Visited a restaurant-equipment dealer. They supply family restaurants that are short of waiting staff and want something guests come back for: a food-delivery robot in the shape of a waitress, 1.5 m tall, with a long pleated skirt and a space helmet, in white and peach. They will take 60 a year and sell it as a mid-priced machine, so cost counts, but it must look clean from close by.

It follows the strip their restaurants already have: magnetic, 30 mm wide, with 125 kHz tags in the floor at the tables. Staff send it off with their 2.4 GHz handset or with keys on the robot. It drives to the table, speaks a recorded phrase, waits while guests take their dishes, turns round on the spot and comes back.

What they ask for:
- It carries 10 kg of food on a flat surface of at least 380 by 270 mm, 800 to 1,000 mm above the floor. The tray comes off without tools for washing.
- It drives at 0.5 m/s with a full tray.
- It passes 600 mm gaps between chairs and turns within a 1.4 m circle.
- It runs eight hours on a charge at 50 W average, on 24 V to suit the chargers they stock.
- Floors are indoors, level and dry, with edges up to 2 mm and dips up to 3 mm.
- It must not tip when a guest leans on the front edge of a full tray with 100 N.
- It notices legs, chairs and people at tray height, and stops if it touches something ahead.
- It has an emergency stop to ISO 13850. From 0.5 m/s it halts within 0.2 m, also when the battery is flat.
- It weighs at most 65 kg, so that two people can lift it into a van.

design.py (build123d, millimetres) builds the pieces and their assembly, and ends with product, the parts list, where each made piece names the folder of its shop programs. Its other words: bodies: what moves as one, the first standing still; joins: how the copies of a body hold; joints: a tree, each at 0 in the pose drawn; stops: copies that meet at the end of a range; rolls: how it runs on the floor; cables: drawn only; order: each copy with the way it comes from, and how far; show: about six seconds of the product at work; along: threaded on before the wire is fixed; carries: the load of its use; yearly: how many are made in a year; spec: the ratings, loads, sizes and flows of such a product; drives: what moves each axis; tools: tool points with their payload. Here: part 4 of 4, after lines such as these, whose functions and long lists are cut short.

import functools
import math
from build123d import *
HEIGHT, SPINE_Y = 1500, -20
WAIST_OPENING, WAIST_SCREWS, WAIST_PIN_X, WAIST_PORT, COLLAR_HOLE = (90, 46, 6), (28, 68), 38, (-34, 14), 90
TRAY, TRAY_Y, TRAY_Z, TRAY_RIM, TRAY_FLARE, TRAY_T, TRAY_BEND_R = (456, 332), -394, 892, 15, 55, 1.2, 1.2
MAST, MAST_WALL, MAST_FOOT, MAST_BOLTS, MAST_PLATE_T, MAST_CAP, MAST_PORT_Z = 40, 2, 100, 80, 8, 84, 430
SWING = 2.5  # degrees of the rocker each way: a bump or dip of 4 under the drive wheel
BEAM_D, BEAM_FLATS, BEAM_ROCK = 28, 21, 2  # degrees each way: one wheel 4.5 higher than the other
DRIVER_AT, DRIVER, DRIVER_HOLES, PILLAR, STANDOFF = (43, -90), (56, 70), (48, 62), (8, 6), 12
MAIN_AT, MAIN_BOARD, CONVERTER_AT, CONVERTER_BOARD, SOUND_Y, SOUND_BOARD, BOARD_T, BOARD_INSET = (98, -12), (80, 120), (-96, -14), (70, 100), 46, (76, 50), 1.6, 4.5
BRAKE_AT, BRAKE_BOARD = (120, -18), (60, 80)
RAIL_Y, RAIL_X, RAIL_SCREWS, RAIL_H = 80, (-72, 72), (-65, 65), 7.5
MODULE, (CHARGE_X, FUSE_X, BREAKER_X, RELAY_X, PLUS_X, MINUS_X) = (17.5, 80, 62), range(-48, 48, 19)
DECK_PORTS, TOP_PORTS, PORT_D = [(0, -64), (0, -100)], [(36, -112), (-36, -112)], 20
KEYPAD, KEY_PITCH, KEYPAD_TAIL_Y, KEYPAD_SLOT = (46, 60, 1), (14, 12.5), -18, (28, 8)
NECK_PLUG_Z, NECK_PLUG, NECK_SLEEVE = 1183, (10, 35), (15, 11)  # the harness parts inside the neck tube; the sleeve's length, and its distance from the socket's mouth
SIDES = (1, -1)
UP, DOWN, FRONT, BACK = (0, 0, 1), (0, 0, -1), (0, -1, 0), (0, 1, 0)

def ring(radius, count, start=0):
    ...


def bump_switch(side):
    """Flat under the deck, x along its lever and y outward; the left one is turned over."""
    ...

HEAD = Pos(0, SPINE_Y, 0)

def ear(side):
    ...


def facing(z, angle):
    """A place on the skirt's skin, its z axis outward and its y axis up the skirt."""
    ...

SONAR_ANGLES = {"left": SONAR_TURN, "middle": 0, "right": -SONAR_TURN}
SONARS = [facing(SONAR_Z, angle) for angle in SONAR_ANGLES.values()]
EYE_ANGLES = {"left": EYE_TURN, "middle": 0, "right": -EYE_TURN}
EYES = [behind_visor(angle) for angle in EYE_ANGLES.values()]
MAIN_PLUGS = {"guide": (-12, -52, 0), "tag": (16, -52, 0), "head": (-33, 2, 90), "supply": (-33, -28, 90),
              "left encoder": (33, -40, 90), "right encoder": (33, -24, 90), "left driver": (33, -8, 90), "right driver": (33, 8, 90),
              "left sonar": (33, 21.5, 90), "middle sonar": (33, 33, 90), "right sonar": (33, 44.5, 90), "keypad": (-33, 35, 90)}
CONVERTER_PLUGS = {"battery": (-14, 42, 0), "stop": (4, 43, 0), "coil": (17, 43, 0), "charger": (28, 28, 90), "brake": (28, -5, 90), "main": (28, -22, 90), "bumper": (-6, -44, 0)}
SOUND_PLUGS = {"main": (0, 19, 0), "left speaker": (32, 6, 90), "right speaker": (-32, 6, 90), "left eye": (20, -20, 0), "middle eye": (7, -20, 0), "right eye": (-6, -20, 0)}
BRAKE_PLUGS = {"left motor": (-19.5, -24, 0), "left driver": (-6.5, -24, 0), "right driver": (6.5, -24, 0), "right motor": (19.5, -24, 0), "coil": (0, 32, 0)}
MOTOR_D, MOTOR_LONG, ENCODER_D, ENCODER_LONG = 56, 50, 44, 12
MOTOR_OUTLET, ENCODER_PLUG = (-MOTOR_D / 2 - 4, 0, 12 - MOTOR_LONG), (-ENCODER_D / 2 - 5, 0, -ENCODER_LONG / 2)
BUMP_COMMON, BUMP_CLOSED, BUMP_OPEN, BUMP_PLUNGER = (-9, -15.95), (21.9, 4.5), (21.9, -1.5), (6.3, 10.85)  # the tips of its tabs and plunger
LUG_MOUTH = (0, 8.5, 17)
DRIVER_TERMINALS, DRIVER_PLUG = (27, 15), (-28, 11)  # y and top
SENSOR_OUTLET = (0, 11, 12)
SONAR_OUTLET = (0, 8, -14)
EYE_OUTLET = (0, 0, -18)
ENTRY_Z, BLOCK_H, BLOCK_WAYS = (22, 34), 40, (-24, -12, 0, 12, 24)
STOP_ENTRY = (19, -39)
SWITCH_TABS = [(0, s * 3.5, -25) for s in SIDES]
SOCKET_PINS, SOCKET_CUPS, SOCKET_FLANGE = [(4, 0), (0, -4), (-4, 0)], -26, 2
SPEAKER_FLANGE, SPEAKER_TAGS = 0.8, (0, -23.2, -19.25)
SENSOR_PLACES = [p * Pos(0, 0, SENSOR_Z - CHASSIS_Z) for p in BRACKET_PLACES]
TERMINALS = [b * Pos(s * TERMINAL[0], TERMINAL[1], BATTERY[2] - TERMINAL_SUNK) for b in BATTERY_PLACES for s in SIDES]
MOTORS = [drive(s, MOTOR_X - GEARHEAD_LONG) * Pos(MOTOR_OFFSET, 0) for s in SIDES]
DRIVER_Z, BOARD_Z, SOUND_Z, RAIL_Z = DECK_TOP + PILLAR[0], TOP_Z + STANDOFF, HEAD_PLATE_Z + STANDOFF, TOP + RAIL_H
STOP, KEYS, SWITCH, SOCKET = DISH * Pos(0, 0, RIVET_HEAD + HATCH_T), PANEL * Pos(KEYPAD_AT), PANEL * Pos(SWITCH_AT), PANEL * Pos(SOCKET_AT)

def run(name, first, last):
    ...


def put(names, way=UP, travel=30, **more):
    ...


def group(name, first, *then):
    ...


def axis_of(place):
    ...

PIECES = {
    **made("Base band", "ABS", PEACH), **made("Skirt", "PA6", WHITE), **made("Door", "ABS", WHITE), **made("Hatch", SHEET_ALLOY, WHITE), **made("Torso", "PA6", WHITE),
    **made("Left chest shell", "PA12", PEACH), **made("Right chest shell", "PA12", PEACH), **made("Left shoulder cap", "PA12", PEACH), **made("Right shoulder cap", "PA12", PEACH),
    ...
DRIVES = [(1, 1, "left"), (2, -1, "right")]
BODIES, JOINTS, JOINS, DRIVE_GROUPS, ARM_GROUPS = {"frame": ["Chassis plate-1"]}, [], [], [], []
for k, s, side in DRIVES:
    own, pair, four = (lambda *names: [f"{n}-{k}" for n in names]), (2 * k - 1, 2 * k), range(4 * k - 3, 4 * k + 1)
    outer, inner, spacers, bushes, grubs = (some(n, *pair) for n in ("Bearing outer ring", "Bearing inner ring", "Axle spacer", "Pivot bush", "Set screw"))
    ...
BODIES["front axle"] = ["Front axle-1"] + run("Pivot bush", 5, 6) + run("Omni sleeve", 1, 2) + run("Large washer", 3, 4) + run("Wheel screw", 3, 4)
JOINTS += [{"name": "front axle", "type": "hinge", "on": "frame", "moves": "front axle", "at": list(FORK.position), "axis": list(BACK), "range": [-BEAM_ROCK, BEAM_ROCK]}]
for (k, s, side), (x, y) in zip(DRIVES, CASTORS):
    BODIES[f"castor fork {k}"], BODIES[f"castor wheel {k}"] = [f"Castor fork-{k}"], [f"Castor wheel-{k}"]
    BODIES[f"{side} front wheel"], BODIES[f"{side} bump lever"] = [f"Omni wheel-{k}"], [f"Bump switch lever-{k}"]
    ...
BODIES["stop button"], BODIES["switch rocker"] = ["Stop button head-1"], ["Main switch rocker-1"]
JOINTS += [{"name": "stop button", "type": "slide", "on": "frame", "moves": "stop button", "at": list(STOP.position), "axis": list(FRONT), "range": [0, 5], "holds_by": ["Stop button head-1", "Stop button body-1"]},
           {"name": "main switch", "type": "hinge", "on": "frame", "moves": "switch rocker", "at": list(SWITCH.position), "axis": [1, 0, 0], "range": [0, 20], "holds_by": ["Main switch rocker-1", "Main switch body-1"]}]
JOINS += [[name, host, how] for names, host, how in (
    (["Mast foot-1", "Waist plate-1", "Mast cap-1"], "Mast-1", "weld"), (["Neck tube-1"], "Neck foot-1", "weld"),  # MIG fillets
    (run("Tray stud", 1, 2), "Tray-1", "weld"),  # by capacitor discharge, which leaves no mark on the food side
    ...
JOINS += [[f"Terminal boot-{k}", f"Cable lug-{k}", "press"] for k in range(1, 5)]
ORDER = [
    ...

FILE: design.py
    group("helmet", "Helmet-1", put(run("Helmet rivet nut", 1, 4), DOWN),
          *[{"put": [f"Infrared sensor-{k}"], "path": [[round(-80 * v, 2) for v in axis_of(p)], [0, 0, -120]]} for k, p in enumerate(EYES, 1)], put("Visor-1", FRONT, 100),
          *[step for k, s, side in DRIVES for step in (
              put(run("Speaker insert", 4 * k - 3, 4 * k), (s, 0, 0)), put([f"Speaker {part}-{k}" for part in ("frame", "magnet", "cone", "tags")], (s, 0, 0), 50),
              put(run("Speaker screw", 4 * k - 3, 4 * k), (s, 0, 0)), put(f"@{side} ear", (s, 0, 0)))]),
    group("head plate", "Head plate-1", put(run("Standoff", 9, 12), DOWN, 15), put("Head grommet-1", UP, 10)),
    group("head", "Neck-1", put(run("Neck insert", 1, 4)), put("@head plate"), put(run("Neck screw", 1, 4)),
          put("Sound board-1"), put(run("Board screw", 21, 24)), put("@helmet", UP, 130), put(run("Helmet screw", 1, 4), DOWN)),
    group("neck connector", "Neck socket-1", put("Connector sleeve-1", DOWN), put("Neck plug-1", UP, 10)), put("@neck connector", UP, 80), put("@head", UP, 60), put("Shell screw-5", BACK, 55),
    put(run("Tray buffer", 1, 4)), group("tray", "Tray-1", put(run("Tray stud", 1, 2), DOWN)), put("@tray", UP, 75), put(run("Tray nut", 1, 2), DOWN),
]

# ---- Wiring
# 24 V: two 12 V 22 Ah batteries in series > 15 A fuse > 10 A breaker > main switch > plus block; 2.5 and 1.5 mm2. The charge socket (6 A, 1 mm2) joins behind the fuse, through an 8 A fuse of its own.
# Drive 24 V: plus block > drive relay (16 A) > both motor drivers (10 A) > the brake board's changeover contacts (8 A) > motors (1.6 A rated; 2.9 A at the drivers' limit, which is the couplings' 4 N m).
# Coils of drive relay and brake relay, 69 mA together: converter board > stop button (NC) > both bump switches (NC) > both coils > a transistor that the main board holds on. The logic stays powered.
# Stopped by the button or by 60 N on the band, switched off or flat, each motor lies across 8.2 ohms: with 10 kg the robot stops from 0.5 m/s in 0.15 m, and it can be pushed slowly. It is for level floors.
# The controller sees the circuit open, and drives on only when the go key is pressed again.
# 12 V, 0.3 A: converter board > main board > guide sensor and tag reader.
# 5 V, 1.1 A: converter board > main board (controller, radio, encoders, drivers' inputs, keypad, three ultrasonic sensors) > head harness in the mast > neck connector > sound board > speakers and three infrared sensors.
# The ultrasonic sensors watch the way at shin height. The infrared ones answer the controller on one wire of the harness; they watch all that the tray runs or turns into, and the zones on the tray itself are masked.
# The robot slows 1 m from what either kind sees ahead of the tray, and stops at 0.3 m.
# The charger's third pin reaches the controller through the converter board and inhibits the drive.
# The boards' supply lead, the tag reader's lead and the loop of stop button and bumper end in latched JST XA plugs, the other signal leads in JST XH: neither fits the other's sockets.
# Tables are keyed in on the hatch or on the staff's remote control, which, like charger and floor strip, is no part of the robot.
# The harness and the stop button's lead are laid in before the shells go on. A cord draws the neck socket up out of the neck tube, where the finished head is plugged on.
def lead(d, colour, start, *moves, end=None):
    """A cable along points or changed coordinates, its corners rounded. end: a free span to (body, point, direction)."""
    points = [Vector(start)]
    for move in moves:
        points.append(Vector(*[move.get(c, v) for c, v in zip("xyz", points[-1])]) if isinstance(move, dict) else Vector(move))
    ways = [(b - a).normalized() for a, b in zip(points, points[1:])]
    path = [("frame", points[0], ways[0])]
    for corner, a, b in zip(points[1:], ways, ways[1:]):
        reach = 3.3 * d * math.tan(math.radians(a.get_angle(b) / 2))
        path += [("frame", corner - a * reach, a), ("frame", corner + b * reach, b)]
    path += [("frame", points[-1], ways[-1])] + ([end] if end else [])
    return {"d": d, "finish": f"{colour} plastic", "through": [[body, [round(v, 2) for v in p], [round(v, 4) for v in way]] for body, p, way in path]}


def spot(place, point):
    return (place * Pos(point)).position


def over(point, z=None, dx=0, dy=0):
    """A move to above or below a point."""
    x, y, *_ = point
    return {"x": x + dx, "y": y + dy, **({} if z is None else {"z": z})}


def plugs(layout, x, y, z):
    return {name: Vector(x + p[0], y + p[1], z + BOARD_T + PLUG_H) for name, p in layout.items()}


def entry(x, end, level):
    """In a module on the rail: end -1 is its front."""
    return Vector(x, RAIL_Y + end * (MODULE[1] / 2 - 5), RAIL_Z + ENTRY_Z[level])


def way_in(x, k):
    return Vector(x, RAIL_Y + BLOCK_WAYS[k], RAIL_Z + BLOCK_H - 5)


def driver(side, dx, at_y):
    return Vector(side * DRIVER_AT[0] + dx, DRIVER_AT[1] + at_y[0], DRIVER_Z + at_y[1])


PLUG_H, BATTERY_WIRE, POWER_WIRE, CHARGE_WIRE, SIGNAL_WIRE, PIN_PITCH = 7, 3.5, 2.8, 2.4, 1.6, 2.5
MAIN, CONVERTER, SOUND = plugs(MAIN_PLUGS, *MAIN_AT, BOARD_Z), plugs(CONVERTER_PLUGS, *CONVERTER_AT, BOARD_Z), plugs(SOUND_PLUGS, 0, SPINE_Y + SOUND_Y, SOUND_Z)
BRAKE = plugs(BRAKE_PLUGS, *BRAKE_AT, DRIVER_Z)
MINUS_LUG, LINK_PLUS, LINK_MINUS, PLUS_LUG = (spot(t, LUG_MOUTH) for t in TERMINALS)
(SIGNAL_PORT, POWER_PORT), (MOTOR_PORT, SENSOR_PORT) = TOP_PORTS, DECK_PORTS
DRIVE_PLUS, DRIVE_MINUS, DRIVE_MOTOR = ({s: driver(s, dx, DRIVER_TERMINALS) for s in SIDES} for dx in (-13, -5, 8))
TAB_OUT, TAB_IN = (spot(SWITCH, p) for p in SWITCH_TABS)
CHARGE_PLUS, CHARGE_SENSE, CHARGE_MINUS = (spot(SOCKET, (*p, SOCKET_CUPS)) for p in SOCKET_PINS)
STOP_TOP, STOP_LOW = (spot(STOP, (0, s * (STOP_ENTRY[0] - 5), STOP_ENTRY[1])) for s in SIDES)
KEYPAD_TAIL, WAIST_WAY = spot(KEYS, (0, KEYPAD_TAIL_Y)), Vector(WAIST_PORT[0], SPINE_Y)
PAIR, HALF_VH = Vector(PIN_PITCH / 2, 0, 0), Vector(2, 0, 0)
BUNDLE = dict(zip(("guide", "left encoder", "right encoder", "tag", "right driver", "left driver"), ring(5.4, 6)))
CABLES = [
    lead(BATTERY_WIRE, "blue", LINK_PLUS, dict(z=328), dict(x=LINK_MINUS.X), LINK_MINUS),
    lead(BATTERY_WIRE, "red", PLUS_LUG, dict(z=323), dict(x=FUSE_X, z=350), dict(z=entry(FUSE_X, 1, 0).Z), entry(FUSE_X, 1, 0)),
    lead(BATTERY_WIRE, "black", MINUS_LUG, dict(z=340), dict(x=MINUS_X, y=131, z=380), dict(z=412), over(way_in(MINUS_X, 4)), way_in(MINUS_X, 4)),
    *[lead(POWER_WIRE, "red", entry(FUSE_X, -1, level), dict(y=27), dict(x=x), entry(x, -1, level)) for level, x in enumerate((BREAKER_X, CHARGE_X))],
    lead(POWER_WIRE, "red", entry(BREAKER_X, 1, 1), dict(y=132), dict(z=440), dict(x=TAB_IN.X, y=36, z=530), dict(z=TAB_IN.Z), TAB_IN),
    lead(POWER_WIRE, "red", TAB_OUT, dict(y=28), dict(z=520), over(way_in(PLUS_X, 0), 470), way_in(PLUS_X, 0)),
    lead(POWER_WIRE, "red", way_in(PLUS_X, 4), dict(z=405), dict(y=134), dict(x=RELAY_X, z=entry(RELAY_X, 1, 0).Z), entry(RELAY_X, 1, 0)),
    lead(POWER_WIRE, "orange", entry(RELAY_X, -1, 0), dict(y=8), dict(x=-28), dict(y=-90), over(POWER_PORT, dx=-1.5), dict(z=270), over(DRIVE_PLUS[-1], 235, dy=-2), DRIVE_PLUS[-1] - (0, 2, 0)),
    lead(POWER_WIRE, "orange", DRIVE_PLUS[-1] + (0, 2, 0), dict(z=205), dict(x=-40, y=-52), dict(x=14), over(DRIVE_PLUS[1]), DRIVE_PLUS[1]),
    *[lead(POWER_WIRE, "black", way_in(MINUS_X, k), dict(z=402 + 6 * k), dict(y=-40), dict(x=20, y=-50), over(POWER_PORT, dx=3, dy=s * 3), dict(z=262 + 12 * s), over(DRIVE_MINUS[s], 230), DRIVE_MINUS[s])
      for k, s in ((0, 1), (1, -1))],
    lead(CHARGE_WIRE, "red", way_in(PLUS_X, 1), dict(z=434), dict(x=-40, y=46), over(CONVERTER["battery"] + HALF_VH), CONVERTER["battery"] + HALF_VH),
    lead(CHARGE_WIRE, "black", way_in(MINUS_X, 2), dict(z=440), dict(x=-40, y=54), over(CONVERTER["battery"] - HALF_VH), CONVERTER["battery"] - HALF_VH),
    lead(CHARGE_WIRE, "red", CHARGE_PLUS, dict(y=45), dict(x=-32, y=66, z=645), dict(z=520), dict(x=CHARGE_X, y=132, z=430), dict(z=entry(CHARGE_X, 1, 1).Z), entry(CHARGE_X, 1, 1)),
    lead(CHARGE_WIRE, "black", CHARGE_MINUS, dict(y=45), dict(x=30, z=650), dict(z=510), over(way_in(MINUS_X, 3), 460), way_in(MINUS_X, 3)),
    lead(SIGNAL_WIRE, "white", CHARGE_SENSE, dict(y=48), dict(x=-16, z=560), over(CONVERTER["charger"], 450), CONVERTER["charger"]),
    *[lead(SIGNAL_WIRE, "yellow", *start, over(WAIST_WAY + shift, 940), dict(z=700), over(CONVERTER["stop"] + shift, 455), CONVERTER["stop"] + shift)
      for start, shift in (((STOP_TOP, dict(z=STOP_TOP.Z + 16), dict(x=-36), dict(z=1000)), -PAIR), ((STOP_LOW, dict(z=1020), dict(x=-32, z=1000)), PAIR))],
    lead(3.5, "violet", CONVERTER["brake"], dict(z=376), over(POWER_PORT, dx=-4.5, dy=4), dict(z=305), dict(x=BRAKE["coil"].X, y=-66), over(BRAKE["coil"]), BRAKE["coil"]),
    lead(4, "grey", KEYPAD_TAIL, dict(y=52), dict(x=44, z=625), over(MAIN["keypad"], 470), MAIN["keypad"]),
    lead(SIGNAL_WIRE, "violet", entry(RELAY_X, -1, 1), dict(y=33), dict(z=398), over(CONVERTER["coil"] + PAIR), CONVERTER["coil"] + PAIR),
    lead(SIGNAL_WIRE, "violet", entry(RELAY_X, 1, 1), dict(y=126), dict(z=400), dict(x=-66), over(CONVERTER["coil"] - PAIR), CONVERTER["coil"] - PAIR),
    lead(5, "grey", CONVERTER["main"], dict(z=388), dict(x=-36, y=-48), dict(x=36), over(MAIN["supply"]), MAIN["supply"]),
    lead(5, "grey", MAIN["head"], dict(z=MAST_PORT_Z), dict(x=34, y=SPINE_Y), dict(x=0), dict(z=NECK_PLUG_Z - NECK_PLUG[1])),
    lead(5, "grey", (0, SPINE_Y, NECK_PLUG_Z + NECK_PLUG[1]), dict(z=1295), over(SOUND["main"]), SOUND["main"]),
]
for k, (side, angle) in enumerate(SONAR_ANGLES.items()):  # up between the skirt and the top deck's rim
    outlet, plug = spot(SONARS[k], SONAR_OUTLET), MAIN[f"{side} sonar"]
    CABLES += [lead(3, "black", outlet, spot(facing(445 + 8 * k, angle), SONAR_OUTLET), dict(x=100 + 6 * k, y=-80), over(plug), plug)]


def to_the_base(name, d, z, *moves, end=None):
    """From the main board down through the top deck."""
    return lead(d, "grey", MAIN[name], dict(z=z), over(SIGNAL_PORT, None, *BUNDLE[name]), *moves, end=end)


def under_deck(name):
    return dict(z=270), over(SENSOR_PORT, 215, *BUNDLE[name])


GUIDE_OUTLET, TAG_OUTLET = (spot(p, SENSOR_OUTLET) for p in SENSOR_PLACES)
CABLES += [to_the_base("guide", 4.5, 378, *under_deck("guide"), dict(z=104), over(GUIDE_OUTLET, 66), GUIDE_OUTLET),
           lead(3.5, "grey", MAIN["tag"], dict(z=371), dict(x=22, y=-86), over(SIGNAL_PORT, None, *BUNDLE["tag"]), *under_deck("tag"),
                dict(z=106), dict(x=-22, y=-76), dict(y=33), dict(x=0, z=76), over(TAG_OUTLET), TAG_OUTLET)]
for (side, angle), place in zip(EYE_ANGLES.items(), EYES):
    plug = SOUND[f"{side} eye"]
    CABLES += [lead(3, "black", spot(HEAD * place, EYE_OUTLET), spot(HEAD * place, (0, 0, -60)), over(plug), plug)]
COMMON, CLOSED = ({s: [spot(bump_switch(s), Vector(tab) + Vector(way) * out) for out in (0, 10)] for s in SIDES} for tab, way in ((BUMP_COMMON, (0, -1)), (BUMP_CLOSED, (1, 0))))
CABLES += [lead(SIGNAL_WIRE, "yellow", CONVERTER["bumper"] - PAIR * s, dict(z=372 + s), over(POWER_PORT, dx=-2 + s * 1.2, dy=-5.5), dict(z=210 + 2 * s), over(SENSOR_PORT, 180, s * 2.7, -5), dict(z=110),
                dict(x=s * 34, y=-116), *COMMON[s][::-1]) for s in SIDES]
CABLES += [lead(SIGNAL_WIRE, "yellow", *CLOSED[1], dict(z=104), dict(x=40, y=-120), dict(x=-40), over(CLOSED[-1][1]), *CLOSED[-1][::-1])]
for (k, s, side), motor in zip(DRIVES, MOTORS):
    rocker, plug, tags = f"{side} rocker", driver(s, 0, DRIVER_PLUG), spot(HEAD * ear(s), SPEAKER_TAGS)
    CABLES += [to_the_base(f"{side} driver", 3.5, 404 + 6 * k, dict(z=150 + 70 * k), over(plug, 190), plug),
               to_the_base(f"{side} encoder", 3.5, 386 + 6 * k, *under_deck(f"{side} encoder"), dict(z=112),
                           end=(rocker, spot(motor * Pos(0, 0, -MOTOR_LONG), ENCODER_PLUG), BACK)),
               lead(4.5, "black", DRIVE_MOTOR[s] - (0, 4, 0), dict(z=180 + 21 * k), dict(x=110 - 20 * k, y=-61 - 17 * k), over(BRAKE[f"{side} driver"]), BRAKE[f"{side} driver"]),
               lead(4.5, "black", BRAKE[f"{side} motor"], dict(z=144 + 45 * k), dict(x=32 - 12 * k), over(MOTOR_PORT, dx=s * 4, dy=-4), dict(z=115), end=(rocker, spot(motor, MOTOR_OUTLET), BACK)),
               lead(3, "black", SOUND[f"{side} speaker"], dict(z=1285), over(tags), tags)]

product = {
    "name": "Restaurant waitress robot", "yearly": 60, "pieces": PIECES, "bodies": BODIES, "joins": JOINS, "joints": JOINTS,
    "stops": [{"joint": f"{side} suspension", "at": end, "between": [f"Rocker-{k}", f"Stop pad-{pad}"]} for k, _, side in DRIVES for end, pad in ((SWING, k), (-SWING, k + 2))]
    + [{"joint": "front axle", "at": s * BEAM_ROCK, "between": ["Front axle-1", "Axle fork-1"]} for s in SIDES],
    "drives": [{"joint": f"{side} wheel", "by": [f"Gearhead-{k}", f"Motor shaft-{k}"], "rated": 2.2, "peak": 4, "speed": 600, "brake": False} for k, _, side in DRIVES],
    "rolls": {"along": list(FRONT), "wheels": [wheel for k, _, side in DRIVES for wheel in (
        [f"{side} wheel", f"Tyre-{k}"], [f"{side} front wheel", f"Omni wheel-{k}"], [f"castor wheel {k}", f"Castor wheel-{k}"])]},
    "tools": [{"on": "Tray-1", "at": [0, TRAY_Y, TRAY_Z + TRAY_T], "payload_kg": 10}],
    "carries": [{"on": ["Tray-1"], "newtons": 100}],
    "cables": CABLES, "order": ORDER,
    "show": [{"move": {"roll": 1200}, "seconds": 2.6}, {"move": {f"castor swivel {k}": 180 for k in (1, 2)}, "seconds": 0.8},
             {"move": {"roll": 0}, "seconds": 2.6}],
    "spec": {"size": [None, None, HEIGHT], "grams": 50000, "volts": 24, "watts": 50, "run_hours": 8},
}
